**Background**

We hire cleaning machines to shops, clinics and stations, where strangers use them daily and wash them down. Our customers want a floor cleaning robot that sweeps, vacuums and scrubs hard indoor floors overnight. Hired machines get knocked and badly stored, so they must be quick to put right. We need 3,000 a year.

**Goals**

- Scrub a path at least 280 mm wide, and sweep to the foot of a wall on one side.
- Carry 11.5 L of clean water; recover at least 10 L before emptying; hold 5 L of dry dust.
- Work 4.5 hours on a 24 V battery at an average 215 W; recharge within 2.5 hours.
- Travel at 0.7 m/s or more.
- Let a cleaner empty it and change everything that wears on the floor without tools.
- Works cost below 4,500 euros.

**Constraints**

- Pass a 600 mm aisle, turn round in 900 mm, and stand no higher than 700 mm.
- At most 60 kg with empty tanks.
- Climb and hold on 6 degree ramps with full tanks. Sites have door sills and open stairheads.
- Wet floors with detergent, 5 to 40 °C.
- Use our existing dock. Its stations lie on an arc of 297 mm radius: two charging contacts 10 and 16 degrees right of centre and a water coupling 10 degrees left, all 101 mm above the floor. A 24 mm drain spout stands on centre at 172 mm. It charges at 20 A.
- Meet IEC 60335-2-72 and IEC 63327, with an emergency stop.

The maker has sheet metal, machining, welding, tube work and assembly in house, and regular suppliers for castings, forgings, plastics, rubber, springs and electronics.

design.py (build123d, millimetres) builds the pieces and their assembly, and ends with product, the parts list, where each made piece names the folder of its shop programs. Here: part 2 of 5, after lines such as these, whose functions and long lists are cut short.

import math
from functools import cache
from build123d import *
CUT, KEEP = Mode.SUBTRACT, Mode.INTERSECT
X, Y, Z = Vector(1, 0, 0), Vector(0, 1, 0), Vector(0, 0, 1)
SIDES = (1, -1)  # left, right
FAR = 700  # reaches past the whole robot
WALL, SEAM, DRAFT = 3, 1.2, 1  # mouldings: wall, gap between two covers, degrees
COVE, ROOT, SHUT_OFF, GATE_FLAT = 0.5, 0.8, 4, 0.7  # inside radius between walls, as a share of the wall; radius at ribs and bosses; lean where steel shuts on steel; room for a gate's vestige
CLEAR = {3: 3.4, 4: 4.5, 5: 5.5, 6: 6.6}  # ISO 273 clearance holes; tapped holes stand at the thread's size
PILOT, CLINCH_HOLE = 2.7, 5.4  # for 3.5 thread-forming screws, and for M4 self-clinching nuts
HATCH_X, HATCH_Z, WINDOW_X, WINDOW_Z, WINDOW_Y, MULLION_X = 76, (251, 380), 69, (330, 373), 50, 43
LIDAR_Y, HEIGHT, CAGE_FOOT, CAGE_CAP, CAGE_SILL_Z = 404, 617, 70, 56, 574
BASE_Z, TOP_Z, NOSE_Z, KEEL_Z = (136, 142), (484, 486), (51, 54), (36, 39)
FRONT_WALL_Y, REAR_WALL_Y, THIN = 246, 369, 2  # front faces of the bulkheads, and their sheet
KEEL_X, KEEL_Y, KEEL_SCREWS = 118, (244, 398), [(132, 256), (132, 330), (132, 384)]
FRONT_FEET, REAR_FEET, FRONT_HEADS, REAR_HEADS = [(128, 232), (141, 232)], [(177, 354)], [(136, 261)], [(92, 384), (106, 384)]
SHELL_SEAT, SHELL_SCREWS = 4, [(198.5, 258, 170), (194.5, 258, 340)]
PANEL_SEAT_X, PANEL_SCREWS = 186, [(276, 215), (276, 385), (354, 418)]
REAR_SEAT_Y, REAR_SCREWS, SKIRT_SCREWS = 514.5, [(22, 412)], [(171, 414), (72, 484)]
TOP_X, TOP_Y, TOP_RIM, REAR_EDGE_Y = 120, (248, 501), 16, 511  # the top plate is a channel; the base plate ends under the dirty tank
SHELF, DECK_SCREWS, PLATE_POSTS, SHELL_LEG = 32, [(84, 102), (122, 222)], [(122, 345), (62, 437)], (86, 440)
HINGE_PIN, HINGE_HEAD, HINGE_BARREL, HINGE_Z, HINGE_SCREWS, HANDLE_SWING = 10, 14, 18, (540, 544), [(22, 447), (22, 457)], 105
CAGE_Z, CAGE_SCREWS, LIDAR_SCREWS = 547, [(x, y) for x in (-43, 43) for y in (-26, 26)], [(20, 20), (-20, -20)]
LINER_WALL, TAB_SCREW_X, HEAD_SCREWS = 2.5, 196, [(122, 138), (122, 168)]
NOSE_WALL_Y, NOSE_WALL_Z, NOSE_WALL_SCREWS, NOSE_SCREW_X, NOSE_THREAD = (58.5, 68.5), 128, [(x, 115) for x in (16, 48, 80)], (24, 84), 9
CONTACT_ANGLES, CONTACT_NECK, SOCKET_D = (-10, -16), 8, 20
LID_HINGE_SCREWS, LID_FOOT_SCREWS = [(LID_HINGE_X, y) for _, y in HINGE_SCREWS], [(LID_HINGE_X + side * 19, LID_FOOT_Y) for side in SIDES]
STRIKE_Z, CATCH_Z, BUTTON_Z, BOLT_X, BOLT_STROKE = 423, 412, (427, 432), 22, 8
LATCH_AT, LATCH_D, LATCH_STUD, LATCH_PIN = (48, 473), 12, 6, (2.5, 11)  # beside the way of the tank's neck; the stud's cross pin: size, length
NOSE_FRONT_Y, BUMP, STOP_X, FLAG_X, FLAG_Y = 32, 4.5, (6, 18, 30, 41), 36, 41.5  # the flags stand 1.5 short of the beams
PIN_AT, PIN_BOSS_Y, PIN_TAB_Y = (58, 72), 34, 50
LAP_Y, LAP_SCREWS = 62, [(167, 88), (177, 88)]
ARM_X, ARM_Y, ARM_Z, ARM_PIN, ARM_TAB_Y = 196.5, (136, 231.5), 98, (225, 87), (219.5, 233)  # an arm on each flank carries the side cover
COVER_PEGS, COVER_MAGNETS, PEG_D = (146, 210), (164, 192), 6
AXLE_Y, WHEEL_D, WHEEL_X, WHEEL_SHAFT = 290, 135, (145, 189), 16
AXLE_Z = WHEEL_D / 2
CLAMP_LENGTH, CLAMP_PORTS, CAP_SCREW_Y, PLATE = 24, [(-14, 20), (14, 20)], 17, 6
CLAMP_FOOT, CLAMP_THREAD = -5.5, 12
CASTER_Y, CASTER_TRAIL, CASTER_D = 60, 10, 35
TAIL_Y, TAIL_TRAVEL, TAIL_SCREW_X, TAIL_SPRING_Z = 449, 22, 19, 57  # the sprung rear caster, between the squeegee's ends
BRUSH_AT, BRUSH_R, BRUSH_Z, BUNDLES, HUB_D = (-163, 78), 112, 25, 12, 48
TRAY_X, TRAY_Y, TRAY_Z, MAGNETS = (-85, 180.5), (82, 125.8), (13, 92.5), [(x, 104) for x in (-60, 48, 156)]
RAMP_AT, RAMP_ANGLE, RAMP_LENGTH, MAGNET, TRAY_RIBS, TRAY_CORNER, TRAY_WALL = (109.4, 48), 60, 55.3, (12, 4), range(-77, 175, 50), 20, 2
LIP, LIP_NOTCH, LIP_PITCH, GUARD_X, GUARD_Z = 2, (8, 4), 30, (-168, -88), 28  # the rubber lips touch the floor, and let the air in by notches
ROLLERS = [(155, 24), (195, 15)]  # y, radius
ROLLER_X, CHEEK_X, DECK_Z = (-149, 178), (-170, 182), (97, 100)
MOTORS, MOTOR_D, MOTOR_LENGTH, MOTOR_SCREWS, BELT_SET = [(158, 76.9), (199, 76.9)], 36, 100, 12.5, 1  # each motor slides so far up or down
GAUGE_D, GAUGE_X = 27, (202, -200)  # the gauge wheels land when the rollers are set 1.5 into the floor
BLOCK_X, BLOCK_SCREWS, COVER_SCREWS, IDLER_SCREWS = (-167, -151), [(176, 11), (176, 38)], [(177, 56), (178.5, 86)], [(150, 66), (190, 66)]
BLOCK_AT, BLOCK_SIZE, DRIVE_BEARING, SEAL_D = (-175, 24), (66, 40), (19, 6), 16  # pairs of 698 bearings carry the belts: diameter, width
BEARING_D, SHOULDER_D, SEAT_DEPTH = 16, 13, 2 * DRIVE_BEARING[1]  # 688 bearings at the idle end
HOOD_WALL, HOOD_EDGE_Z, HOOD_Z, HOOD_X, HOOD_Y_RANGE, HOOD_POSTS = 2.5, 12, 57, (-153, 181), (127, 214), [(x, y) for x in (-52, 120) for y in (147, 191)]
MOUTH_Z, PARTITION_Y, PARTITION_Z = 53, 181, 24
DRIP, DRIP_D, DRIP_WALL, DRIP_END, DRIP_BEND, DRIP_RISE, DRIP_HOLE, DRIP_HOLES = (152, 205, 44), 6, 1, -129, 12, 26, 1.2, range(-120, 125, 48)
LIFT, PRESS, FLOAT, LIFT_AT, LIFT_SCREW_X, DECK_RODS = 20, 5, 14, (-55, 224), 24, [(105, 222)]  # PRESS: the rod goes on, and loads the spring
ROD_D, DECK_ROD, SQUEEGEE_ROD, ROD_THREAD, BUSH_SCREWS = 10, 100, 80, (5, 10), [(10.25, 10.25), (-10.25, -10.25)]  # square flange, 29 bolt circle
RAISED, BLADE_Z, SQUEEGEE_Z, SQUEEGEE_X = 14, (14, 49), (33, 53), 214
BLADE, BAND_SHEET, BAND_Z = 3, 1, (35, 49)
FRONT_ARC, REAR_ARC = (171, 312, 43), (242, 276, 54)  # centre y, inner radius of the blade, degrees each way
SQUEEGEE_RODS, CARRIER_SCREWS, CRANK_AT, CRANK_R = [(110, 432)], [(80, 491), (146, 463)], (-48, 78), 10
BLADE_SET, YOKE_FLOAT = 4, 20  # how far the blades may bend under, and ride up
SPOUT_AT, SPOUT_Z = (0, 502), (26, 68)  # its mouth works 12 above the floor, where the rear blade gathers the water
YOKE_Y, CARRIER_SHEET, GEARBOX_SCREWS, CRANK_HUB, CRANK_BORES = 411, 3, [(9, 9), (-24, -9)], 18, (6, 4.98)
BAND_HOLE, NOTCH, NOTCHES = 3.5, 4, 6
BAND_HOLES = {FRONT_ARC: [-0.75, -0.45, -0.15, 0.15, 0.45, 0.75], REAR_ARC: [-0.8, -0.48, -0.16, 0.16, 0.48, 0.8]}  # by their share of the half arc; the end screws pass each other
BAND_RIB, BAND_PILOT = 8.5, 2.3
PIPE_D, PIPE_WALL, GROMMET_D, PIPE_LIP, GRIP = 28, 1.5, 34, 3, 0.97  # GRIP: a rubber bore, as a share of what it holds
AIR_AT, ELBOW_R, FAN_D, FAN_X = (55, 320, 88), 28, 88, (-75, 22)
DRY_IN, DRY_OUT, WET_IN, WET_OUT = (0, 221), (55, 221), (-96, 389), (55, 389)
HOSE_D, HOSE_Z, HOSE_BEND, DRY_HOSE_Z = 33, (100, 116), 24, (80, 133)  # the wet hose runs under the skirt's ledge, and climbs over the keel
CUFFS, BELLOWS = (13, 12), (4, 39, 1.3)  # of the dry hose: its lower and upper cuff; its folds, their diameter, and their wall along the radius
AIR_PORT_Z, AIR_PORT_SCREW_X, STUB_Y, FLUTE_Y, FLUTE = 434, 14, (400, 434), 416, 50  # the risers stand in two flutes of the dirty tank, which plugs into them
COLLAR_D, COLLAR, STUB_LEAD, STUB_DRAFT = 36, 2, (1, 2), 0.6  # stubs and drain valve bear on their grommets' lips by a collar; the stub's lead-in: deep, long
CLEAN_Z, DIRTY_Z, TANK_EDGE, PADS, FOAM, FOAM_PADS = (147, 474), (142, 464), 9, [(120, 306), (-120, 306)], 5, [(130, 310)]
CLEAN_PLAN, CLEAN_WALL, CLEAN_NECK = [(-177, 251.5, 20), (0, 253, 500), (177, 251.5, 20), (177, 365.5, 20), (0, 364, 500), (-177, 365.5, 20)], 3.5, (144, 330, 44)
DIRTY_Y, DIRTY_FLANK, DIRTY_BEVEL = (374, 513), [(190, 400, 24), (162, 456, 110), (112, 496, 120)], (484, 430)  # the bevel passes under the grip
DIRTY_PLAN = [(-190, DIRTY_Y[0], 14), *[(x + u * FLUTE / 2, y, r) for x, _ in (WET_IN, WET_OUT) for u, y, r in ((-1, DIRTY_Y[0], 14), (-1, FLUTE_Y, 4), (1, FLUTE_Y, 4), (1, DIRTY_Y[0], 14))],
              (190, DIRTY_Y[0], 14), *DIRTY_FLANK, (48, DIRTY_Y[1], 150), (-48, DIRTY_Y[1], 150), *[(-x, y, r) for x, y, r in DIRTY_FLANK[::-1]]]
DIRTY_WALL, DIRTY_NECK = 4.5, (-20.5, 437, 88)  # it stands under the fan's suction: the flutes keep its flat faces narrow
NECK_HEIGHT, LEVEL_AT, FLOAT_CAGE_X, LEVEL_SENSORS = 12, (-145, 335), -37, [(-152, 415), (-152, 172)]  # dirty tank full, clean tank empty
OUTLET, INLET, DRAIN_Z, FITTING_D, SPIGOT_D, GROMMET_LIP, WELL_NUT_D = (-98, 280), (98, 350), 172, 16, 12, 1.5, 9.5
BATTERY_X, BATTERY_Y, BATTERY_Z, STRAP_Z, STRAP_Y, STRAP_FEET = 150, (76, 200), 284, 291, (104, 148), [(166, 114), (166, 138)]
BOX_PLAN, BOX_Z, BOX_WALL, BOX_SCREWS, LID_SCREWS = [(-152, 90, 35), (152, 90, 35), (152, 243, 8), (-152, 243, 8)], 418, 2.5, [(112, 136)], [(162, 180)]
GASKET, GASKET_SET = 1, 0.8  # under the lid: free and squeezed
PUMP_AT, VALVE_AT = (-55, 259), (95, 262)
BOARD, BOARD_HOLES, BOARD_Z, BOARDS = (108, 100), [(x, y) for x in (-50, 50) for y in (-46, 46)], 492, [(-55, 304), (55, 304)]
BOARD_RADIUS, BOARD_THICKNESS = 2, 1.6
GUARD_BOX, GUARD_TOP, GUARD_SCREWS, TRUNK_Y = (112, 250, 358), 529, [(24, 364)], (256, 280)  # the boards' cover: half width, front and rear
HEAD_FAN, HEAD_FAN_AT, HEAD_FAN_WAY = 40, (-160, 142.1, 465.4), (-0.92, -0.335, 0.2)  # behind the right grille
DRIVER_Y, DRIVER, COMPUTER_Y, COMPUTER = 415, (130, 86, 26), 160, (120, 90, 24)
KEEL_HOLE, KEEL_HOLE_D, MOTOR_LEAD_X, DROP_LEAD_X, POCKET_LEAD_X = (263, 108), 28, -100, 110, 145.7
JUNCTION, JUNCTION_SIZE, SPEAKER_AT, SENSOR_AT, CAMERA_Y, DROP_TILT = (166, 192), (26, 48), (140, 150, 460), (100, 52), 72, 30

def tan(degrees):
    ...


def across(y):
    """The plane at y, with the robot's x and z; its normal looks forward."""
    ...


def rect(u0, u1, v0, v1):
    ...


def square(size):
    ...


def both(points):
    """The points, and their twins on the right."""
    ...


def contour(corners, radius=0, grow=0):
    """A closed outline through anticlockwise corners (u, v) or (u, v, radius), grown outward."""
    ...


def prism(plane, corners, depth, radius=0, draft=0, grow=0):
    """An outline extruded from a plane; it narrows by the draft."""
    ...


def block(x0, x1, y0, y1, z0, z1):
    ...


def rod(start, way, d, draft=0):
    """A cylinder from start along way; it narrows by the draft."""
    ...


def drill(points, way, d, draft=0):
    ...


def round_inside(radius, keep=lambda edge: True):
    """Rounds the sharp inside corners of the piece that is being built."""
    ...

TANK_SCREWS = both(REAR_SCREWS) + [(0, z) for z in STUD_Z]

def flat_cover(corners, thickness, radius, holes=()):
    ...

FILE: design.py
# ---------------------------------------------------------------- frame
def sheet(plane, corners, thickness, radius=0):
    add(prism(plane, corners, thickness, radius))


def flange(start, end, out, up, reach, thickness):
    """A square bend, radius one thickness, on the edge from start to end of the face that looks along up; it goes out, then up to reach above that face."""
    t, along = thickness, Vector(end) - Vector(start)
    plane = Plane(Vector(start), out, out.cross(up))
    arcs = [Edge.make_circle(r, Plane((0, t, 0)), -90, 0) for r in (t, 2 * t)]
    leg = Wire.make_polygon([(t, t), (t, reach), (2 * t, reach), (2 * t, t)], close=False)
    add(Solid.extrude(plane * Face(Wire([*arcs, *leg.edges(), Edge.make_line((0, 0), (0, -t))])), plane.z_dir * along.dot(plane.z_dir)))


def mirrored(half):
    """An anticlockwise outline from its left half, given from front to rear or from bottom to top."""
    return half + [(-p[0], *p[1:]) for p in reversed(half)]


def holes_z(points, d):
    drill([(x, y, -10) for x, y in points], Z * FAR, d)


def around(centres, pattern):
    return [(x + u, y + v) for x, y in centres for u, v in pattern]


BUSHES = both(DECK_RODS + SQUEEGEE_RODS)
LIFT_SCREWS = around([LIFT_AT], [(LIFT_SCREW_X, 0), (-LIFT_SCREW_X, 0)])
JUNCTION_SCREWS = around(both([JUNCTION]), [(0, side * (JUNCTION_SIZE[1] / 2 + 7)) for side in SIDES])
BRUSH_SCREWS = around([BRUSH_AT], [(-u, -v) for u, v in GEARBOX_SCREWS])
CRANK_SCREWS = around([CRANK_AT], GEARBOX_SCREWS)
DRIVER_SCREWS, COMPUTER_SCREWS = both([(DRIVER[0] / 2 + 6, DRIVER_Y)]), both([(COMPUTER[0] / 2 + 6, COMPUTER_Y)])
NOSE_SCREWS = both([(x, sum(NOSE_WALL_Y) / 2) for x in NOSE_SCREW_X])
KEEL_UNIT_SCREWS = around([PUMP_AT], both([(20, 0)])) + around([VALVE_AT], [(0, -8), (0, 8)]) + around([AIR_AT[:2]], [(16, 16), (-16, -16)])
CAMERA_SCREWS = both([(22.5, sum(WINDOW_Z) / 2)])
TAIL_SCREWS, AIR_PORT_SCREWS = both([(TAIL_SCREW_X, TAIL_Y)]), around([(x, AIR_PORT_Z + 12) for x, _ in (WET_IN, WET_OUT)], both([(AIR_PORT_SCREW_X, 0)]))


def make_base_plate():
    t, (w, d), (y0, y1) = BASE_Z[1] - BASE_Z[0], JUNCTION_SIZE, ARM_TAB_Y
    front, root = NOSE_WALL_Y[1] + 2 * t, ARM_X - 0.5 - 2 * t
    relief = [(190, y0 - 4), (root, y0 - 4), (root, y1 + 4), (190, y1 + 4)]
    with BuildPart() as plate:
        sheet(Plane.XY.offset(BASE_Z[0]), mirrored([(164, front, 25), (190, 160, 100), *relief, (190, 405, 60), (146, 474, 60), (66, REAR_EDGE_Y, 100)]), t)
        flange((-95, front, BASE_Z[0]), (95, front, BASE_Z[0]), -Y, -Z, 33, t)
        drill([(x, NOSE_WALL_Y[1], z) for x, z in both(NOSE_WALL_SCREWS)], Y * t, 5)
        for side in SIDES:  # tabs that guide the bumper's arms
            flange((side * root, y0, BASE_Z[0]), (side * root, y1, BASE_Z[0]), X * side, -Z, BASE_Z[0] - ARM_PIN[1] + 8, t)
            drill([(side * (root + t), *ARM_PIN)], X * side * t, 4)
        holes_z(both(FRONT_FEET), CLEAR[4])
        holes_z(both(REAR_FEET + STRAP_FEET + SKIRT_SCREWS) + around(BUSHES, BUSH_SCREWS) + LIFT_SCREWS + JUNCTION_SCREWS + TAIL_SCREWS, 4)
        holes_z(both(KEEL_SCREWS), 5)
        holes_z(BUSHES + [LIFT_AT], 15)
        holes_z([DRY_IN, DRY_OUT, WET_OUT], GROMMET_D)
        holes_z([WET_IN], HOSE_D + 3)
        holes_z([OUTLET, INLET], 32)
        for x, y in both([JUNCTION]):
            add(prism(Plane.XY, rect(x - w / 2, x + w / 2, y - d / 2, y + d / 2), FAR, 2), mode=CUT)
    return plate.part


def make_nose_wall():
    """Hangs the nose plate, with the caster, on the base plate's flange."""
    (y0, y1), z = NOSE_WALL_Y, NOSE_Z[1]
    with BuildPart() as wall:
        arch = [(36, z), (36, 98, 3), (72, 98, 8), (72, z)]  # over a bumper pin and a sensor's lead
        sheet(across(y1), mirrored([(12, z + 17, 3), (12, z), *arch, (95, z), (95, NOSE_WALL_Z, 6)]), y1 - y0)
        drill([(x, y0, w) for x, w in both(NOSE_WALL_SCREWS)], Y * (y1 - y0), CLEAR[5])
        drill([(*p, z) for p in NOSE_SCREWS], Z * NOSE_THREAD, 5)
        drill([(*p, z) for p in NOSE_SCREWS], Z * (NOSE_THREAD + 2), 4.2)
    return wall.part


def bulkhead_web(y, edge, tabs, foot, head):
    """The web from the base plate to the top plate; its edge steps out to where each tab bends."""
    z0, z1 = BASE_Z[1] + 2 * THIN, TOP_Z[0] - 2 * THIN
    half = [(foot, z0)] + [(foot, z0 + 8), (edge, z0 + 8)] * (foot != edge)
    for x, z in sorted(tabs, key=lambda tab: tab[1]):
        half += [(edge, z - 10), (x - 2 * THIN, z - 10), (x - 2 * THIN, z + 10), (edge, z + 10)]
    sheet(across(y), mirrored(half + [(edge, 440), (head, z1)]), -THIN)
    drill([(x, y - 1, z) for x in (-90, 0, 90) for z in (220, 310, 400)], Y * 5, 40)


def make_front_bulkhead():
    y, z0, z1 = FRONT_WALL_Y, BASE_Z[1] + 2 * THIN, TOP_Z[0] - 2 * THIN
    tabs = [(x, z, v) for x, v, z in SHELL_SCREWS] + [(PANEL_SEAT_X, z, v) for v, z in PANEL_SCREWS[:2]]
    with BuildPart() as wall:
        bulkhead_web(y, 176, [tab[:2] for tab in tabs], 176, 150)
        for side in SIDES:
            for x, z, v in tabs:
                u = side * (x - 2 * THIN)
                flange((u, y + THIN, z - 10), (u, y + THIN, z + 10), X * side, Y, v + 6 - y - THIN, THIN)
                drill([(side * (x + 1), v, z)], X * side * -4, CLINCH_HOLE)
            flange((side * 122, y, z0), (side * 150, y, z0), -Z, -Y, 22, THIN)
            flange((side * 116, y + THIN, z1), (side * 146, y + THIN, z1), Z, Y, 21, THIN)  # turned away from the dust box's lid
        drill([(x, v, BASE_Z[1]) for x, v in both(FRONT_FEET)], Z * THIN, CLINCH_HOLE)
        drill([(x, v, TOP_Z[0]) for x, v in both(FRONT_HEADS)], Z * -THIN, CLINCH_HOLE)
    return wall.part


def make_rear_bulkhead():
    y, z0, z1, (v, z) = REAR_WALL_Y, BASE_Z[1] + 2 * THIN, TOP_Z[0] - 2 * THIN, PANEL_SCREWS[2]
    with BuildPart() as wall:
        bulkhead_web(y, 176, [(PANEL_SEAT_X, z)], 188, 150)
        for side in SIDES:
            u = side * (PANEL_SEAT_X - 2 * THIN)
            flange((u, y, z - 10), (u, y, z + 10), X * side, -Y, y - v + 8, THIN)
            drill([(side * (PANEL_SEAT_X + 1), v, z)], X * side * -4, CLINCH_HOLE)
            flange((side * 170, y, z0), (side * 188, y, z0), -Z, -Y, 23, THIN)
            flange((side * 80, y + THIN, z1), (side * 116, y + THIN, z1), Z, Y, 21, THIN)
        drill([(x, w, BASE_Z[1]) for x, w in both(REAR_FEET)], Z * THIN, CLEAR[4])
        drill([(x, w, TOP_Z[0]) for x, w in both(REAR_HEADS)], Z * -THIN, CLINCH_HOLE)
        drill([(x, y, w) for x, w in AIR_PORT_SCREWS], Y * THIN, CLEAR[4])
    return wall.part


def make_top_plate():
    """Carries the electronics, and reaches out over the dirty tank to the lid's hinges."""
    side_x, (front, rear), (x, z) = TOP_X - 2 * THIN, TOP_Y, LATCH_AT
    edge, rim = rear - 2 * THIN, (TRUNK_Y[1] + 4, 462)
    with BuildPart() as plate:
        sheet(Plane.XY.offset(TOP_Z[0]), mirrored([(146, front, 4), (146, front + 24, 4), (side_x, front + 24, 4), (side_x, rim[1] + 4, 0), (72, edge, 0)]), THIN)
        for side in SIDES:
            flange((side * side_x, rim[0], TOP_Z[1]), (side * side_x, rim[1], TOP_Z[1]), X * side, Z, TOP_RIM, THIN)
        flange((x - 14, edge, TOP_Z[0]), (x + 14, edge, TOP_Z[0]), Y, -Z, TOP_Z[0] - z + 7, THIN)
        with BuildSketch(across(rear)), Locations(LATCH_AT):  # the cross pin of the tank's latch passes, and turns upright ahead of it
            SlotOverall(LATCH_PIN[1] + 2, CLEAR[LATCH_STUD])
        extrude(amount=THIN, mode=CUT)
        holes_z(both(FRONT_HEADS + REAR_HEADS + LID_FOOT_SCREWS), CLEAR[4])
        holes_z(both(GUARD_SCREWS) + DRIVER_SCREWS, CLINCH_HOLE)
        holes_z(around(BOARDS, BOARD_HOLES), 4.2)
    return plate.part


def board_cover_form(inset):
    x, y0, y1 = GUARD_BOX
    with BuildPart() as form:
        add(prism(Plane.XY.offset(TOP_Z[1] - bool(inset)), rect(-x, x, y0, y1), GUARD_TOP - TOP_Z[1] - inset + bool(inset), 4, DRAFT, -inset))
        fillet(form.faces().sort_by(Axis.Z)[-1].edges(), THIN * (1 + COVE) - inset)
    return form.part


def cable_notches():
    """In the rim of the boards' cover: toward both trunks, both looms of the head, and the wheel driver."""
    x, _, y = GUARD_BOX
    sides = [(side * x - 6, side * x + 6, *TRUNK_Y, 506) for side in SIDES] + [(*sorted((side * 90, side * 106)), y - 6, y + 6, 508) for side in SIDES]
    return [prism(Plane.XY.offset(TOP_Z[0]), rect(*corners), top - TOP_Z[0], 0, SHUT_OFF, 1.2) for *corners, top in sides + [(47, 71, y - 6, y + 6, 524), (-58, -46, y - 6, y + 6, 522)]]


def make_board_cover():
    with BuildPart() as cover:
        add(board_cover_form(0))
        add([prism(Plane.XY.offset(TOP_Z[1]), rect(x - 8, x + 8, y - 10, y + 6), THIN, 3) for x, y in both(GUARD_SCREWS)])
        add([board_cover_form(THIN), *cable_notches()], mode=CUT)
        holes_z(both(GUARD_SCREWS), CLEAR[4])
    return cover.part


def make_head_plate():
    """Hangs in the upper shell with the computer and the speaker, and swings up with it."""
    x, y, z = SPEAKER_AT
    edge = x - 2 * THIN
    with BuildPart() as plate:
        sheet(Plane.XY.offset(TOP_Z[0]), mirrored([(56, 118, 6), (72, y - 22, 6), (edge, y - 22, 0), (edge, y + 28, 3), (80, y + 28, 6), (56, 202, 6)]), THIN)
        flange((edge, y - 22, TOP_Z[0]), (edge, y + 22, TOP_Z[0]), X, -Z, TOP_Z[0] - z + 20, THIN)
        holes_z(COMPUTER_SCREWS, CLINCH_HOLE)
        holes_z(both(HEAD_SCREWS), 4.2)
    return plate.part


def make_keel():
    t, (y0, y1) = KEEL_Z[1] - KEEL_Z[0], KEEL_Y
    with BuildPart() as keel:
        sheet(Plane.XY.offset(KEEL_Z[0]), rect(2 * t - KEEL_X, KEEL_X - 2 * t, y0, y1 - t), t)
        flange((CRANK_AT[0] - 56, y1 - t, KEEL_Z[1]), (CRANK_AT[0] + 17, y1 - t, KEEL_Z[1]), Y, Z, CRANK_AT[1] + 18 - KEEL_Z[1], t)
        for side in SIDES:
            u, z = side * (KEEL_X - 2 * t), BASE_Z[0] - 2 * t
            flange((u, y0, KEEL_Z[1]), (u, y1 - t, KEEL_Z[1]), X * side, Z, z - KEEL_Z[1], t)
            flange((side * KEEL_X, y0, z), (side * KEEL_X, y1 - t, z), Z, X * side, 24, t)
        drill([(-FAR, AXLE_Y + v, AXLE_Z + w) for v, w in CLAMP_PORTS], X * 2 * FAR, CLEAR[6])
        drill([(-FAR, AXLE_Y, AXLE_Z)], X * 2 * FAR, 12)
        drill([(-FAR, *KEEL_HOLE)], X * 2 * FAR, KEEL_HOLE_D)
        holes_z(both(KEEL_SCREWS), CLEAR[5])
        holes_z(KEEL_UNIT_SCREWS, CLEAR[4])
        drill([(x, y1 - 1, z) for x, z in CRANK_SCREWS], Y * 5, CLEAR[3])
        drill([(CRANK_AT[0], y1 - 1, CRANK_AT[1])], Y * 5, 9)
        with BuildSketch(Plane.XY.offset(KEEL_Z[0])):  # the fan breathes out toward the floor
            with Locations((-27, AIR_AT[1])), GridLocations(9, 0, 5, 1):
                SlotOverall(70, 5, rotation=90)
        extrude(amount=t, mode=CUT)
    return keel.part


def make_nose_plate():
    t, (px, pz) = NOSE_Z[1] - NOSE_Z[0], PIN_AT
    root, back = PIN_TAB_Y + 2 * t, TRAY_Y[0] - 6
    front = [(px - 13, NOSE_FRONT_Y), (px - 13, root + 2), (px - 10, root + 2), (px - 10, root), (px + 10, root), (px + 10, root + 2), (px + 13, root + 2), (px + 13, 40, 4), (135, 44, 20)]
    arm = [(TRAY_X[0] - 8, back, 4), (TRAY_X[0] - 8, 98, 4), (-184, 98, 6), (-180, 62, 10)]  # under the side brush's motor
    with BuildPart() as plate:
        sheet(Plane.XY.offset(NOSE_Z[0]), front + [(150, 50, 8), (150, back, 8)] + arm + [(-p[0], *p[1:]) for p in reversed(front)], t)
        for x in (px, -px):
            flange((x - 10, root, NOSE_Z[1]), (x + 10, root, NOSE_Z[1]), -Y, Z, pz + 10 - NOSE_Z[1], t)
            drill([(x, PIN_TAB_Y, pz)], Y * t, 8)
        holes_z([(0, CASTER_Y)], 10.5)
        holes_z([BRUSH_AT], 9)
        holes_z(BRUSH_SCREWS, CLEAR[3])
        holes_z(both([(DROP_LEAD_X, SENSOR_AT[1])]), 6.5)
        holes_z(NOSE_SCREWS, CLEAR[5])
        holes_z(both([SENSOR_AT, (FLAG_X - 10, 42)]), 3)
    return plate.part


def make_left_arm():
    """Screwed to the bumper; its tail slides on a pin in the base plate's tab."""
    t, (y0, y1), (pin_y, z) = THIN, ARM_Y, ARM_PIN
    root, front = ARM_X + 2 * t, LAP_Y + 2 * t
    with BuildPart() as arm:
        sheet(Plane.XY.offset(ARM_Z), [(161, front), (186, front), (200, 90, 60), (208.5, y0 - 8, 60), (208.5, y1 - 20), (207, y1), (root, y1), (root, y0 - 4), (195, y0 - 8), (184, 92, 40), (161, front + 8)], t)
        flange((161, front, ARM_Z), (183, front, ARM_Z), -Y, -Z, ARM_Z - z + 6, t)
        flange((root, y0, ARM_Z), (root, y1, ARM_Z), -X, -Z, ARM_Z - z + 9, t)
        drill([(x, LAP_Y, w) for x, w in LAP_SCREWS], Y * t, 4)
        drill([(ARM_X, y, z) for y in COVER_PEGS], X * t, PEG_D + 0.4)
        with BuildSketch(Plane.YZ.offset(ARM_X)), Locations((pin_y - BUMP / 2, z)):
            SlotCenterToCenter(BUMP + 1, 5.4)
        extrude(amount=t, mode=CUT)
    return arm.part


def make_right_arm():
    with BuildPart() as arm:
        add(make_left_arm())
        mirror(about=Plane.YZ, mode=Mode.REPLACE)
    return arm.part

def make_battery_strap():
    t, x, z = THIN, BATTERY_X + 0.3, STRAP_Z - THIN
    (y0, y1), front, rear, post = STRAP_Y, BATTERY_Y[0] - 0.3 + THIN, BATTERY_Y[1] + 0.3 - THIN, CAMERA_Y + 2 * THIN
    with BuildPart() as strap:
        sheet(Plane.XY.offset(z), mirrored([(32, post), (32, post + 14), (60, post + 14), (60, front), (100, front), (100, y0), (x - t, y0), (x - t, y1), (130, y1), (130, rear), (95, rear), (95, y1)]), t)
        flange((-32, post, STRAP_Z), (32, post, STRAP_Z), -Y, Z, STRIKE_Z - STRAP_Z, t)  # carries the camera; the lid rests and latches on it
        for side in SIDES:
            flange((side * 60, front, z), (side * 100, front, z), -Y, -Z, 24, t)
            flange((side * 95, rear, z), (side * 130, rear, z), Y, -Z, 24, t)
            flange((side * (x - t), y0, z), (side * (x - t), y1, z), X * side, -Z, z - BASE_Z[1] - 2 * t, t)
            flange((side * (x + t), y0, BASE_Z[1] + 2 * t), (side * (x + t), y1, BASE_Z[1] + 2 * t), -Z, X * side, 22, t)
        holes_z(both(STRAP_FEET), CLEAR[4])
        holes_z(both(BOX_SCREWS), CLINCH_HOLE)
        drill([(u, CAMERA_Y, w) for u, w in CAMERA_SCREWS], Y * t, CLEAR[3])
        add(prism(across(CAMERA_Y), rect(-12, 12, CATCH_Z - 9, CATCH_Z + 0.3), -t, 1), mode=CUT)
    return strap.part


def make_hinge_plate():
    """Carries the lidar and the hinges of handle and lid, and spreads their moments over four posts."""
    half = [(36, 364, 20), (124, 330, 10), (135, 353, 10), (54, 390, 10), (54, 422, 4), (71, 426, 5), (71, 441, 5), (48, 451, 4), (48, 466, 5)]
    with BuildPart() as plate:
        sheet(Plane.XY.offset(HINGE_Z[0]), mirrored(half), HINGE_Z[1] - HINGE_Z[0])
        holes_z(around([(0, LIDAR_Y)], CAGE_SCREWS) + both(PLATE_POSTS), 4.2)
        holes_z(around([(0, LIDAR_Y)], LIDAR_SCREWS), CLEAR[3])
        holes_z(both(HINGE_SCREWS + LID_HINGE_SCREWS), 4)
        holes_z([(0, LIDAR_Y)], 16)
    return plate.part


def clamp_profile():
    r = WHEEL_SHAFT / 2
    with BuildSketch(Plane.YZ) as profile:
        add(Face(contour(rect(-24, 24, CLAMP_FOOT, 30), 1.5)))
        with Locations((0, -r)):
            SlotOverall(4 * r, 2 * r, rotation=90, mode=CUT)
    return profile.sketch.face()


def make_axle_clamp():
    with BuildPart() as clamp:
        extrude(clamp_profile(), CLAMP_LENGTH, X)
        drill([(0, *p) for p in CLAMP_PORTS], X * CLAMP_LENGTH, 6)
        feet = [(CLAMP_LENGTH / 2, side * CAP_SCREW_Y, CLAMP_FOOT) for side in SIDES]
        drill(feet, Z * CLAMP_THREAD, 5)
        drill(feet, Z * (CLAMP_THREAD + 2), 4.2)
    return clamp.part


def make_axle_cap():
    with BuildPart() as cap:
        with BuildSketch():
            RectangleRounded(22, 52, 3)
            with GridLocations(0, 2 * CAP_SCREW_Y, 1, 2):
                Circle(CLEAR[5] / 2 + 0.25, mode=CUT)
        extrude(amount=PLATE)
    return cap.part


# ---------------------------------------------------------------- sweeping and scrubbing
def make_deck_frame():
    t, (x0, x1), z = DECK_Z[1] - DECK_Z[0], CHEEK_X, DECK_Z[0]
    rod_x = DECK_RODS[0][0]
    with BuildPart() as frame:
        lugs = [(rod_x + 14, 200, 0), (rod_x + 14, 236, 6), (rod_x - 14, 236, 6), (rod_x - 14, 200, 0), (LIFT_AT[0] + 14, 200, 0), (LIFT_AT[0] + 14, 236, 6), (-rod_x - 14, 236, 6), (-rod_x - 14, 218, 0)]
        shelf = [(TRAY_X[0] + 8, 138, 4), (TRAY_X[0] + 8, 94, 6), (x1 - 12, 94, 6), (x1 - 12, 138, 3)]  # the litter tray hangs under it
        sheet(Plane.XY.offset(z), [(x0 + 2 * t, 138), *shelf, (x1 - 2 * t, 138), (x1 - 2 * t, 200), *lugs, (x0 + 2 * t, 218)], t)
        flange((x0 + 2 * t, 138, z), (x0 + 2 * t, 218, z), -X, -Z, z - 5, t)
        flange((x1 - 2 * t, 138, z), (x1 - 2 * t, 200, z), X, -Z, z - HOOD_Z - 0.5, t)
        drill([(x0, *p) for p in ROLLERS], X * t, 13)
        drill([(x0, *p) for p in MOTORS], X * t, 12.5 + 2 * BELT_SET)
        with BuildSketch(Plane.YZ.offset(x0)), Locations(*around(MOTORS, both([(MOTOR_SCREWS, 0)]))):
            SlotCenterToCenter(2 * BELT_SET, CLEAR[3], rotation=90)
        extrude(amount=t, mode=CUT)
        drill([(x0, *p) for p in BLOCK_SCREWS], X * t, CLEAR[4])
        drill([(x0, *p) for p in COVER_SCREWS], X * t, 3)
        drill([(x1 - t, *p) for p in IDLER_SCREWS], X * t, CLINCH_HOLE)
        holes_z(HOOD_POSTS, 3)
        holes_z([(MOTOR_LEAD_X, y) for y, _ in MOTORS], 14)
        holes_z(both(DECK_RODS), CLEAR[5])
        holes_z([LIFT_AT], CLEAR[6])
    return frame.part


def hood_form(inset):
    with BuildPart() as form:
        add(prism(Plane.XY.offset(HOOD_Z - inset), rect(*HOOD_X, *HOOD_Y_RANGE), HOOD_EDGE_Z - HOOD_Z, 4, -DRAFT, -inset))
        add([rod((x, y, DECK_Z[0] - inset), Z * (HOOD_Z - DECK_Z[0] - 1), 14.5 - 2 * inset, -DRAFT) for x, y in HOOD_POSTS])
    return form.part


def hood_reliefs():
    """The mouth toward the litter tray, which runs on through the left end for the rollers; and the notch that the bearing block fills."""
    (y, z), (w, h) = BLOCK_AT, BLOCK_SIZE
    return [prism(Plane.XY, rect(TRAY_X[0] - 2.5, HOOD_X[1] + 30, 100, HOOD_Y_RANGE[1] - 2.2), MOUTH_Z, 0, SHUT_OFF, 0.6),
            prism(Plane.XY, rect(CHEEK_X[0], ROLLER_X[0] + 3, -y - w / 2 - 1.2, -y + w / 2 + 1.2), z + h / 2 + 0.5, 0, SHUT_OFF, 2.3)]


def under_duct():
    """The room under the duct's floor, and the rib that backs it."""
    return prism(Plane.XY.offset(HOOD_Z - HOOD_WALL), rect(-19, 19, HOOD_Y_RANGE[1] - 2, FAR), HOOD_WALL - HOOD_Z, 0, -SHUT_OFF)


def make_brush_hood():
    """The vacuum nozzle: tray, lips, bearing block, idler plate and the partition down to the second roller close it round the sweeping roller."""
    front, rear = HOOD_Y_RANGE
    with BuildPart() as hood:
        add(hood_form(0))
        add(hood_form(HOOD_WALL), mode=CUT)
        round_inside(HOOD_WALL * COVE, lambda edge: edge.center().Z < HOOD_Z + 1)
        add(hood_reliefs(), mode=CUT)
        add(prism(Plane.XY.offset(HOOD_Z - 1), rect(TRAY_X[0] - 2, HOOD_X[1] - 3, front, front + HOOD_WALL + 0.3), TRAY_Z[1] + 2 - HOOD_Z, 0, 0.6))  # shuts the back of the tray
        round_inside(HOOD_WALL * COVE, lambda edge: edge.length > 200 and edge.center().Y > front + 1)
        add(prism(Plane.XY.offset(HOOD_Z), rect(-19, 19, rear - 1, 238), -HOOD_WALL))  # floor of the duct
        add(prism(Plane.XY.offset(HOOD_Z - HOOD_WALL), rect(-30, 30, rear - 1.5, rear + 1.5), HOOD_EDGE_Z - HOOD_Z + HOOD_WALL, 0, 0.6) & under_duct())
        add(prism(Plane.XY.offset(HOOD_Z - 2), rect(ROLLER_X[0] + 1, ROLLER_X[1] - 2, PARTITION_Y - 1.1, PARTITION_Y + 1.1), PARTITION_Z - HOOD_Z + 2, 0, 0.6))
        fillet(hood.edges(Select.NEW), ROOT)
        for x in (-110, 20):
            add(prism(Plane.XY.offset(HOOD_Z - 2), rect(x - 1.2, x + 1.2, DRIP[1] - 5.5, DRIP[1] + 5.5), DRIP[2] - HOOD_Z + 2, 0, DRAFT))
        drill([(-120, *DRIP[1:])], X * 150, DRIP_D + 0.1)
        add(prism(Plane.XY.offset(50), rect(-15, 15, 142, 174), 10, 4), mode=CUT)
        holes_z([DRIP[:2]], DRIP_D + 0.1)
        holes_z(HOOD_POSTS, CLEAR[3])
    return hood.part


def spout(at, z0, z1, inset):
    """Takes a hose's cuff."""
    return rod((*at, z0), Z * (z1 - z0), PIPE_D + 0.2 - 2 * inset, 0.55)


def duct_form(inset):
    cup = prism(Plane.XY.offset(HOOD_Z - bool(inset)), rect(-19, 19, 138, 238), 23 - inset + bool(inset), 8, DRAFT, -inset)
    return cup + spout(DRY_IN, 76, DRY_HOSE_Z[0] + CUFFS[0] + bool(inset), inset)


def make_suction_duct():
    with BuildPart() as duct:
        add(duct_form(0))
        add(duct_form(2), mode=CUT)
        round_inside(ROOT, lambda edge: edge.center().Z < DRY_HOSE_Z[0] - 1)  # the hose's cuff seats at the spout's root
    return duct.part


def make_drip_bar():
    x, y, z = DRIP
    with BuildPart() as bar:
        with BuildLine(Plane.XZ):
            FilletPolyline((DRIP_END, 0), (x, 0), (x, DRIP_RISE), radius=DRIP_BEND)
        with BuildSketch(Plane.YZ.offset(DRIP_END)):
            Circle(DRIP_D / 2)
            Circle(DRIP_D / 2 - DRIP_WALL, mode=CUT)
        sweep()
        drill([(u, 0, 0) for u in DRIP_HOLES], Z * -5, DRIP_HOLE)
    return bar.part


def make_bearing_block():
    x0, x1 = BLOCK_X
    with BuildPart() as housing:
        with BuildSketch():
            with Locations(BLOCK_AT):
                Rectangle(*BLOCK_SIZE)
        extrude(amount=x1 - x0)
        with Locations(*[(-y, z, x1 - x0) for y, z in ROLLERS]):
            CounterBoreHole(SEAL_D / 2, DRIVE_BEARING[0] / 2, SEAT_DEPTH)  # two bearings, and the lip seal behind them
        chamfer(housing.edges().filter_by(GeomType.CIRCLE).group_by(Axis.Z)[-1], 0.3)
        with Locations(*[(-y, z, x1 - x0) for y, z in BLOCK_SCREWS]):
            Hole(2)
    return housing.part


SPINDLE = [(0, 0), (3.5, 0), (4, 0.5), (4, 33), (5, 33), (5, 60), (4, 61), (0, 61)]  # radius, length: pulley and bearings, seal, drive plug
SPINDLE_PIN, SPINDLE_PIN_D, SPINDLE_FLAT = 53, 2.98, (3.5, 5)  # the flat: from the axis, length


def make_spindle():
    with BuildPart() as spindle:
        with BuildSketch(Plane.XZ):
            Polygon(*SPINDLE, align=None)
        revolve(axis=Axis.Z)
        drill([(-6, 0, SPINDLE_PIN)], X * 12, SPINDLE_PIN_D)
        add(block(-SPINDLE_FLAT[0], -6, -4, 4, 0, SPINDLE_FLAT[1]), mode=CUT)  # under the pulley's set screw
    return spindle.part


def rod_profile(length):
    r = ROD_D / 2 - 0.03  # under the chrome
    return [(0, 0), (r - 0.5, 0), (r, 0.5), (r, length - 1), (r - 1, length), (0, length)]


def make_guide_rod(length):
    with BuildPart() as guide:
        with BuildSketch(Plane.XZ):
            Polygon(*rod_profile(length), align=None)
        revolve(axis=Axis.Z)
        drill([(0, 0, 0)], Z * ROD_THREAD[1], ROD_THREAD[0])
        drill([(0, 0, 0)], Z * (ROD_THREAD[1] + 2), 4.2)
    return guide.part


def idler_form(inset):
    outline = [(135.5, 10, 0), (178, 12, 0), (184, 4, 5), (208, 4, 5), (214, 34, 8), (213, 58, 8), (198, 76, 6), (140, 76, 6), (126.5, 58, 6), (126.5, 26, 6)]
    with BuildPart() as form:
        add(prism(Plane.YZ.offset(CHEEK_X[1] - bool(inset)), outline, WALL - inset + bool(inset), 0, DRAFT, -inset))
        for (y, z), d in zip(ROLLERS, (25, 22)):
            add(rod((CHEEK_X[1] + 1, y, z), X * (11.5 - inset), d - 2 * inset, 2))
    return form.part


def gauge_boss(x, root):
    """Takes the threaded insert for a gauge wheel's pin."""
    way = X * math.copysign(1, x - root)
    add(rod((root, *ROLLERS[1]), X * (x - root), 9.5, DRAFT))
    drill([(x, *ROLLERS[1])], way * -7, 5)


IDLER_SEAT = (BEARING_D - 0.1, 9)  # a 688 bearing and the lip seal before it, pressed in


def idler_blank():
    with BuildPart() as plate:
        add(idler_form(0))
        drill([(CHEEK_X[1], *p) for p in ROLLERS], X * IDLER_SEAT[1], BEARING_D - 0.6, 0.6)
        drill([(CHEEK_X[1] + IDLER_SEAT[1], *p) for p in ROLLERS], X * 1.5, SHOULDER_D, 0.6)
        drill([(CHEEK_X[1] + 13, *ROLLERS[0])], X * -1.2, 15, 10)
        gauge_boss(GAUGE_X[0], CHEEK_X[1] + 12)
        drill([(CHEEK_X[1], *p) for p in IDLER_SCREWS], X * WALL, CLEAR[4])
    return plate.part


def make_idler_plate():
    with BuildPart() as plate:
        add(idler_blank())
        drill([(CHEEK_X[1], *p) for p in ROLLERS], X * IDLER_SEAT[1], IDLER_SEAT[0])
    return plate.part


def belt_cover_form(inset):
    with BuildPart() as form:
        add(prism(Plane.YZ.offset(CHEEK_X[0] + bool(inset)), rect(138, 218, 4.5, 94), inset - 22 - bool(inset), 3.5, DRAFT, -inset))
        drill([(CHEEK_X[0] - 2 + inset, *p) for p in COVER_SCREWS], X * -25, 8.6 + 2 * inset, -DRAFT)
    return form.part


def make_belt_cover():
    with BuildPart() as cover:
        add(belt_cover_form(0))
        add(belt_cover_form(THIN), mode=CUT)
        round_inside(THIN * COVE, lambda edge: edge.center().X < CHEEK_X[0] - 18)
        gauge_boss(GAUGE_X[1], CHEEK_X[0] - 21.5)
        drill([(CHEEK_X[0], *p) for p in COVER_SCREWS], X * -3, CLEAR[3])
    return cover.part


def tray_form(inset):
    with BuildPart() as form:
        add(prism(across(TRAY_Y[0] + inset), rect(*TRAY_X, TRAY_Z[0] + 1, TRAY_Z[1]), TRAY_Y[0] - TRAY_Y[1] - 4 - 0.01 * inset, 4, -DRAFT, -inset))
        split(bisect_by=Plane((0, TRAY_Y[0] + 16, TRAY_Z[0] + 1), X, Y + Z * tan(28)).offset(inset), keep=Keep.TOP)  # rides over sills, and clears the caster
        split(bisect_by=Plane((TRAY_X[1] - TRAY_CORNER, TRAY_Y[0], 0), Z, Y - X).offset(inset), keep=Keep.TOP)  # rises past the bumper's arm
    return form.part


def ramp_plane():
    """The sweeping roller throws litter up the rubber lip and over its top, which then keeps it in."""
    return Plane((0, *RAMP_AT), X, Vector(0, tan(RAMP_ANGLE), 1))


def tray_relief(y=TRAY_Y[1]):
    """All that lies behind y and above the lip's underside."""
    foot = RAMP_AT[0] + RAMP_AT[1] / tan(RAMP_ANGLE) - 0.05
    return prism(Plane.YZ.offset(-FAR), [(foot, 0), (150, 0), (150, 100), (y, 100), (y, (foot - y) * tan(RAMP_ANGLE))], 2 * FAR)


def make_litter_tray():
    """It hangs on the brush deck by magnets, and slides out to the left."""
    with BuildPart() as tray:
        add(tray_form(0))
        add(tray_form(TRAY_WALL), mode=CUT)
        round_inside(TRAY_WALL * COVE)
        add([(prism(across(TRAY_Y[0]), rect(x - 1.1, x + 1.1, TRAY_Z[0], RAMP_AT[1] - 2), -48, 0, 0.5) & tray_form(1)) - tray_relief(RAMP_AT[0]) for x in TRAY_RIBS])  # the lip's bed
        round_inside(ROOT, lambda edge: abs((edge % 0.5).X) < 0.1)
        add(tray_relief(), mode=CUT)
    return tray.part


def notched_lip(x0, x1, length):
    (w, h), count = LIP_NOTCH, round((x1 - x0) / LIP_PITCH)
    middles = [x1 - (x1 - x0) * (k + 0.5) / count for k in range(count)]
    notches = [(x + u * w / 2, length - v * h) for x in middles for u, v in ((1, 0), (1, 1), (-1, 1), (-1, 0))]
    return flat_cover([(x0, 0), (x1, 0), (x1, length), *notches, (x0, length)], LIP, 0)


def make_tray_lip():
    return notched_lip(TRAY_X[0] + 2, TRAY_X[1] - 2, RAMP_LENGTH)


def guard_plane():
    """The hood's front face, beside the tray."""
    return Plane((0, HOOD_Y_RANGE[0] - (HOOD_Z - GUARD_Z) * tan(DRAFT) - 0.05, GUARD_Z), X, Y - Z * tan(DRAFT)).offset(-LIP)


def make_guard_lip():
    """Shuts the nozzle behind the side brush, and turns its bundles away from the roller."""
    return notched_lip(*GUARD_X, GUARD_Z - 0.1)


def hub_form(inset):
    return rod((0, 0, BRUSH_Z - 4 - bool(inset)), Z * (11 - inset + bool(inset)), HUB_D - 2 * inset, 12)


def make_brush_hub():
    with BuildPart() as hub:
        add(hub_form(0))
        add(hub_form(2.5), mode=CUT)
        add(rod((0, 0, BRUSH_Z + 6), Z * 13, 12, DRAFT))
        add(rod((0, 0, BRUSH_Z + 4), Z * 16, 6.04, -0.6) - prism(Plane.XY.offset(BRUSH_Z + 4), rect(2.52, 5, -5, 5), 16, 0, 0.6), mode=CUT)  # flatted shaft, which ends on the hub's magnet
        with PolarLocations(0, BUNDLES):
            add(hub_notch(), mode=CUT)
    return hub.part


def hub_notch():
    return prism(Plane.YZ.offset(HUB_D / 2 - 7), [(-2.3, BRUSH_Z - 6), (2.3, BRUSH_Z - 6), (1.9, BRUSH_Z + 4), (-1.9, BRUSH_Z + 4)], 10)


# ---------------------------------------------------------------- squeegee
def crescent(inset):
    """Outline of the frame between the two blades."""
    (yf, rf, _), (yr, rr, _), x = FRONT_ARC, REAR_ARC, SQUEEGEE_X - inset
    rf, rr = rf + BLADE + inset, rr - inset
    front, rear = yf + math.sqrt(rf ** 2 - x ** 2), yr + math.sqrt(rr ** 2 - x ** 2)
    return Wire([Edge.make_three_point_arc((-x, front), (0, yf + rf), (x, front)), Edge.make_line((x, front), (x, rear)),
                 Edge.make_three_point_arc((x, rear), (0, yr + rr), (-x, rear)), Edge.make_line((-x, rear), (-x, front))])


def squeegee_form(inset):
    z0, z1 = SQUEEGEE_Z[0] - bool(inset), SQUEEGEE_Z[1] - inset
    channel = Solid.make_loft([Pos(0, 0, z) * crescent(inset + (z - SQUEEGEE_Z[0]) * tan(0.55)) for z in (z0, z1)], True)
    if inset == WALL:
        channel = channel.fillet(WALL * COVE, channel.faces().sort_by(Axis.Z)[-1].edges())
    return channel + spout(SPOUT_AT, z1 - 1, SPOUT_Z[1] + bool(inset), inset * 0.75)


def blade_screws(arc, radius):
    """Points on a blade's arc, each with its outward direction."""
    ways = [Vector(math.sin(a), math.cos(a), 0) for a in (math.radians(arc[2] * share) for share in BAND_HOLES[arc])]
    return [(Vector(0, arc[0], sum(BAND_Z) / 2) + way * radius, way) for way in ways]


def squeegee_pilots():
    return [(p, way) for p, way in blade_screws(FRONT_ARC, FRONT_ARC[1] + BLADE)] + [(p, -way) for p, way in blade_screws(REAR_ARC, REAR_ARC[1])]


@cache
def squeegee_blank():
    with BuildPart() as frame:
        add(squeegee_form(0))
        add(squeegee_form(WALL), mode=CUT)
        add(rod((*SPOUT_AT, SQUEEGEE_Z[1] - 2), Z * (SPOUT_Z[0] - SQUEEGEE_Z[1] + 2), PIPE_D + 0.6, 0.55))
        drill([(*SPOUT_AT, SPOUT_Z[0])], Z * (SPOUT_Z[1] - SPOUT_Z[0]), PIPE_D - 3.7, 0.55)
        add([rod((x, y, SQUEEGEE_Z[1] - 2), Z * -12, 7, DRAFT) for x, y in both(CARRIER_SCREWS)])
        add([prism(Plane((p.X, p.Y, SQUEEGEE_Z[1] - 2), way, Z), rect(1.5, BAND_RIB, -3.1, 3.1), -14, 0, DRAFT) for p, way in squeegee_pilots()])
        drill([p + way * (BAND_RIB + 1) / 2 + Z * (SQUEEGEE_Z[1] - p.Z) for p, way in squeegee_pilots()], Z * -7.5, 3, DRAFT)  # cores each rib out above its screw
        drill([(x, y, SQUEEGEE_Z[1]) for x, y in both(CARRIER_SCREWS)], Z * -11.5, PILOT + 0.1, 0.55)
    return frame.part


def make_squeegee_frame():
    with BuildPart() as frame:
        add(squeegee_blank())
        add([rod(p - way, way * (BAND_RIB + 2), BAND_PILOT) for p, way in squeegee_pilots()], mode=CUT)
    return frame.part


def curved_strip(arc, radius, thickness, heights, notches=0):
    with BuildPart() as strip:
        with BuildSketch(Plane.YZ):
            Polygon(*rect(radius, radius + thickness, *heights), align=None)
        revolve(axis=Axis.Z, revolution_arc=2 * arc[2])
        add(strip.part.rotate(Axis.Z, -arc[2]).translate(Y * arc[0]), mode=Mode.REPLACE)
        add([rod(p - way, way * (thickness + 2), BAND_HOLE) for p, way in blade_screws(arc, radius)], mode=CUT)
        for k in range(notches):  # let the water in
            add(block(-NOTCH / 2, NOTCH / 2, arc[0] + radius - 2, arc[0] + radius + 5, 0, heights[0] + NOTCH).rotate(Axis((0, arc[0], 0), Z), (k - (notches - 1) / 2) * 2 * arc[2] / (notches + 1)), mode=CUT)
    return strip.part


def make_front_blade():
    return curved_strip(FRONT_ARC, FRONT_ARC[1], BLADE, BLADE_Z, NOTCHES)


def make_rear_blade():
    return curved_strip(REAR_ARC, REAR_ARC[1], BLADE, BLADE_Z)


def make_front_band():
    return curved_strip(FRONT_ARC, FRONT_ARC[1] - BAND_SHEET, BAND_SHEET, BAND_Z)


def make_rear_band():
    return curved_strip(REAR_ARC, REAR_ARC[1] + BLADE, BAND_SHEET, BAND_Z)


def crank_angle(blade_z):
    """Of the crank above level, when it holds the blades' edge so high."""
    return math.degrees(math.asin((blade_z + BLADE_SET - CRANK_R) / CRANK_R))


CRANK_ANGLE, CRANK_PIN_Z = crank_angle(RAISED), CRANK_AT[1] + RAISED + BLADE_SET - CRANK_R


def make_squeegee_carrier():
    t, z, (x, _) = CARRIER_SHEET, SQUEEGEE_Z[1], CRANK_AT
    edge, bridge, rear = YOKE_Y + 2 * t, YOKE_Y - 6, SPOUT_AT[1] + 4
    wing = [(160, 462, 12), (84, rear, 20), (32, rear, 4), (32, edge, 30)]  # round the rear caster and the spout
    with BuildPart() as carrier:
        sheet(Plane.XY.offset(z), [(-124, edge, 6), (x + 23, edge, 0), (x + 23, bridge, 3), (124, bridge, 10), *mirrored(wing)], t)
        flange((x - 14, edge, z + t), (x + 20, edge, z + t), -Y, Z, CRANK_PIN_Z + 9 - z - t, t)
        add(prism(across(YOKE_Y), rect(x - 4, x + CRANK_R + 4, CRANK_PIN_Z - 2.5 - YOKE_FLOAT, CRANK_PIN_Z + 2.5), -t, 1), mode=CUT)  # hangs on the crank's pin, and can ride up
        holes_z(both(CARRIER_SCREWS), 4.2)
        holes_z(both(SQUEEGEE_RODS), CLEAR[5])
    return carrier.part


def make_crank():
    with BuildPart() as crank:
        with BuildSketch():
            with Locations((CRANK_R / 2 - 1, 0)):
                SlotOverall(CRANK_R + CRANK_HUB, CRANK_HUB)
        extrude(amount=PLATE)
        drill([(0, 0, 0)], Z * PLATE, CRANK_BORES[0])
        drill([(CRANK_R, 0, 0)], Z * PLATE, CRANK_BORES[1])
        drill([(0, 0, PLATE / 2)], Y * 10, 3)
    return crank.part


# ---------------------------------------------------------------- tanks and dust box
def tank_form(plan, heights, neck, inset, past=0, bevel=None):
    """past: how far the neck ends beyond its mouth."""
    (x, y, d), (z0, z1) = neck, heights
    with BuildPart() as form:
        add(prism(Plane.XY.offset(z0 + inset), plan, z1 - z0 - 2 * inset, 0, 0, -inset))
        fillet(form.faces().filter_by(Axis.Z).edges(), TANK_EDGE - inset)
        if bevel:
            split(bisect_by=Plane((0, bevel[0], z1), X, Vector(0, z1 - bevel[1], DIRTY_Y[1] - bevel[0])).offset(-inset), keep=Keep.BOTTOM)
        add(rod((x, y, z1 - 6), Z * (6 + NECK_HEIGHT + past), d - 2 * inset))
        fillet(form.edges(Select.NEW), 1 + inset)
    return form.part


CLEAN_HOLES = [((*OUTLET, CLEAN_Z[0]), Z, FITTING_D), ((*INLET, CLEAN_Z[0]), Z, FITTING_D), ((*LEVEL_AT, CLEAN_Z[1]), -Z, FITTING_D)]
DIRTY_HOLES = [*(((x, FLUTE_Y, AIR_PORT_Z), Y, GROMMET_D) for x, _ in (WET_IN, WET_OUT)), ((0, DIRTY_Y[1], DRAIN_Z), -Y, GROMMET_D), *(((x, DIRTY_Y[1], z), -Y, WELL_NUT_D) for x, z in TANK_SCREWS)]


def tank(plan, heights, neck, wall, holes, bevel=None):
    with BuildPart() as shell:
        add(tank_form(plan, heights, neck, 0, 0, bevel))
        add(tank_form(plan, heights, neck, wall, 1, bevel), mode=CUT)
        add([rod(at, way * (wall + 2), d) for at, way, d in holes], mode=CUT)
    return shell.part


def make_clean_tank():
    return tank(CLEAN_PLAN, CLEAN_Z, CLEAN_NECK, CLEAN_WALL, CLEAN_HOLES)


def make_dirty_tank():
    return tank(DIRTY_PLAN, DIRTY_Z, DIRTY_NECK, DIRTY_WALL, DIRTY_HOLES, DIRTY_BEVEL)


def make_pad():
    return flat_cover(rect(-30, 30, -12, 12), 5, 3)


def make_foam_pad():
    return flat_cover(rect(-30, 30, -12, 12), FOAM, 3)


def make_fan_gasket():
    return flat_cover(square(HEAD_FAN), WALL, 3, [(square(HEAD_FAN - 6), 10)])


def box_form(inset):
    return prism(Plane.XY.offset(STRAP_Z + inset), BOX_PLAN, BOX_Z - STRAP_Z, 0, -DRAFT, -inset)


def lid_ears(z, thickness):
    return [prism(Plane.XY.offset(z), rect(x - 9.5, x + 9.5, y - 8, y + 8), thickness, 5) for x, y in both(LID_SCREWS)]


def make_dust_box():
    with BuildPart() as box:
        add(box_form(0))
        add(lid_ears(BOX_Z, -BOX_WALL))
        add([rod((x, y, BOX_Z - 1), Z * -9, 9.5, DRAFT) for x, y in both(LID_SCREWS)])
        add(box_form(BOX_WALL), mode=CUT)
        round_inside(BOX_WALL * COVE, lambda edge: edge.center().Z < STRAP_Z + 2 * BOX_WALL)
        holes_z([DRY_IN, DRY_OUT], GROMMET_D)
        holes_z(both(BOX_SCREWS), CLEAR[4])
        holes_z(both(LID_SCREWS), 5)
    return box.part


def lid_dome(inset):
    with BuildPart() as dome:
        add(prism(Plane.XY.offset(BOX_Z - bool(inset)), rect(-133, 133, 120, 238), 56 - inset + bool(inset), 20, 2, -inset))
        fillet(dome.faces().sort_by(Axis.Z)[-1].edges(), BOX_WALL * (1 + COVE) - inset)
    return dome.part


BOX_FLARE = (BOX_Z - STRAP_Z) * tan(DRAFT)


def make_lid_gasket():
    (x, y), (front, rear) = LID_SCREWS[0], BOX_PLAN[1:3]
    with BuildPart() as gasket:
        with BuildSketch():
            add(Face(contour(mirrored([front, (front[0], y - 5), (x + 7, y - 5, 3), (x + 7, y + 5, 3), (front[0], y + 5), rear]), 0, BOX_FLARE), [contour(BOX_PLAN, 0, -3)]))
            with Locations(*both(LID_SCREWS)):
                Circle(CLEAR[4] / 2, mode=CUT)
        extrude(amount=GASKET)
    return gasket.part


def make_dust_lid():
    with BuildPart() as lid:
        add(prism(Plane.XY.offset(BOX_Z), BOX_PLAN, BOX_WALL, 0, 0, BOX_FLARE))
        add(lid_ears(BOX_Z, BOX_WALL))
        add(lid_dome(0))
        fillet(lid.faces().filter_by(Plane.XY).sort_by(Axis.Z)[1].inner_wires().edges(), BOX_WALL * COVE)
        add(lid_dome(BOX_WALL), mode=CUT)
        holes_z(both(LID_SCREWS), CLEAR[4])
    return lid.part


RISERS = {"Dry inlet pipe": (DRY_IN, DRY_HOSE_Z[1] - CUFFS[1], 322), "Dry outlet pipe": (DRY_OUT, 124, 314), "Wet inlet pipe": (WET_IN, 138, AIR_PORT_Z - 18), "Wet outlet pipe": (WET_OUT, 124, AIR_PORT_Z - 18)}


def tube(d, bore, length):
    with BuildPart() as piece:
        with BuildSketch():
            Circle(d / 2)
            Circle(bore / 2, mode=CUT)
        extrude(amount=length)
    return piece.part


def make_riser(name):
    return tube(PIPE_D, PIPE_D - 2 * PIPE_WALL, RISERS[name][2] - RISERS[name][1])


STUB_SEAT, STUB_LENGTH = FLUTE_Y - PIPE_LIP - STUB_Y[0], STUB_Y[1] - STUB_Y[0]  # from its nose to the back of its collar, and to its end


def make_tank_stub():
    """Its collar keeps it from being pushed into the tank as its nose enters the air port."""
    r, taper, (deep, long), face = PIPE_D / 2 + 0.1, tan(STUB_DRAFT), STUB_LEAD, STUB_SEAT - COLLAR
    nose = [(0, 0), (r - face * taper - deep, 0), (r - (face - long) * taper, long), (r, face)]
    collar = [(COLLAR_D / 2 - COLLAR * tan(DRAFT), face), (COLLAR_D / 2, STUB_SEAT), (r, STUB_SEAT)]
    with BuildPart() as stub:
        with BuildSketch(Plane.XZ):
            Polygon(*nose, *collar, (r - (STUB_LENGTH - STUB_SEAT) * taper, STUB_LENGTH), (0, STUB_LENGTH), align=None)
        revolve(axis=Axis.Z)
        round_inside(ROOT)
        drill([(0, 0, STUB_LENGTH)], Z * -STUB_LENGTH, PIPE_D - 2 * PIPE_WALL, STUB_DRAFT)
    return stub.part

SPRINGS = {"Bumper spring": (11, 0.9, 4, 21, PIN_TAB_Y - PIN_BOSS_Y), "Deck spring": (12.5, 1.1, 6, 39, 26), "Squeegee spring": (15, 0.9, 7, 62, 25),
           "Caster spring": (16, 2, 22, 130, BASE_Z[0] - TAIL_SPRING_Z)}  # outer, wire, coils, free, fitted


def make_spring(name):
    outer, wire, _, _, fitted = SPRINGS[name]
    return tube(outer, outer - 2 * wire, fitted)


def make_board():
    with BuildPart() as board:
        with BuildSketch():
            RectangleRounded(*BOARD, BOARD_RADIUS)
            with Locations(*BOARD_HOLES):
                Circle(1.6, mode=CUT)
        extrude(amount=BOARD_THICKNESS)
    return board.part


# The neck is longer than the skirt is thick: washer, lug and nut are tightened on brass, and no plastic lies in the joint.
CONTACT = [(0, -16), (2, -16), (2.5, -15.5), (2.5, -3.3), (CONTACT_NECK / 2 + 0.03, -3.3), (CONTACT_NECK / 2 + 0.03, 0), (7, 0), (7, 1.5), (5.5, 3), (0, 3)]


def make_charging_contact():
    with BuildPart() as contact:
        with BuildSketch(Plane.XZ):
            Polygon(*CONTACT, align=None)
        revolve(axis=Axis.Z)
    return contact.part


# ---------------------------------------------------------------- bought parts
HEADS = {"ISO7380": {3: (5.7, 1.65), 4: (7.6, 2.2), 5: (9.5, 2.75)}, "ISO4762": {4: (7, 4), 5: (8.5, 5), 6: (10, 6)}, "ISO7045": {3: (5.6, 2.4)}, "TAPPING": {2.9: (5.5, 2.4), 3.5: (6.6, 2.9)}}


def stack(*steps, bore=0):
    """A round part from steps (diameter, z from, z to)."""
    with BuildPart() as part:
        add([rod((0, 0, z0), Z * (z1 - z0), d) for d, z0, z1 in steps])
        if bore:
            drill([(0, 0, -FAR)], Z * 2 * FAR, bore)
    return part.part


@cache
def make_screw(name):
    standard, size = name.split()
    d, length = map(float, size.lstrip("M").split("x"))
    if standard == "DIN464":  # knurled thumb screw
        return stack((d, -length, 0), (2 * d, 0, 6), (4 * d, 6, 9.5))
    head, height = HEADS[standard][d]
    with BuildPart() as screw:
        with BuildSketch(Plane.XZ):
            Polygon((0, -length), (d / 2, -length), (d / 2, 0), (head / 2, 0), (head / 2, height * (0.9 if standard == "ISO4762" else 0.35)), (head * (0.45 if standard == "ISO4762" else 0.28), height), (0, height), align=None)
        revolve(axis=Axis.Z)
        with BuildSketch(Plane.XY.offset(height)):
            RegularPolygon(d * 0.36, 6)
        extrude(amount=-height * 0.6, mode=CUT)
    return screw.part
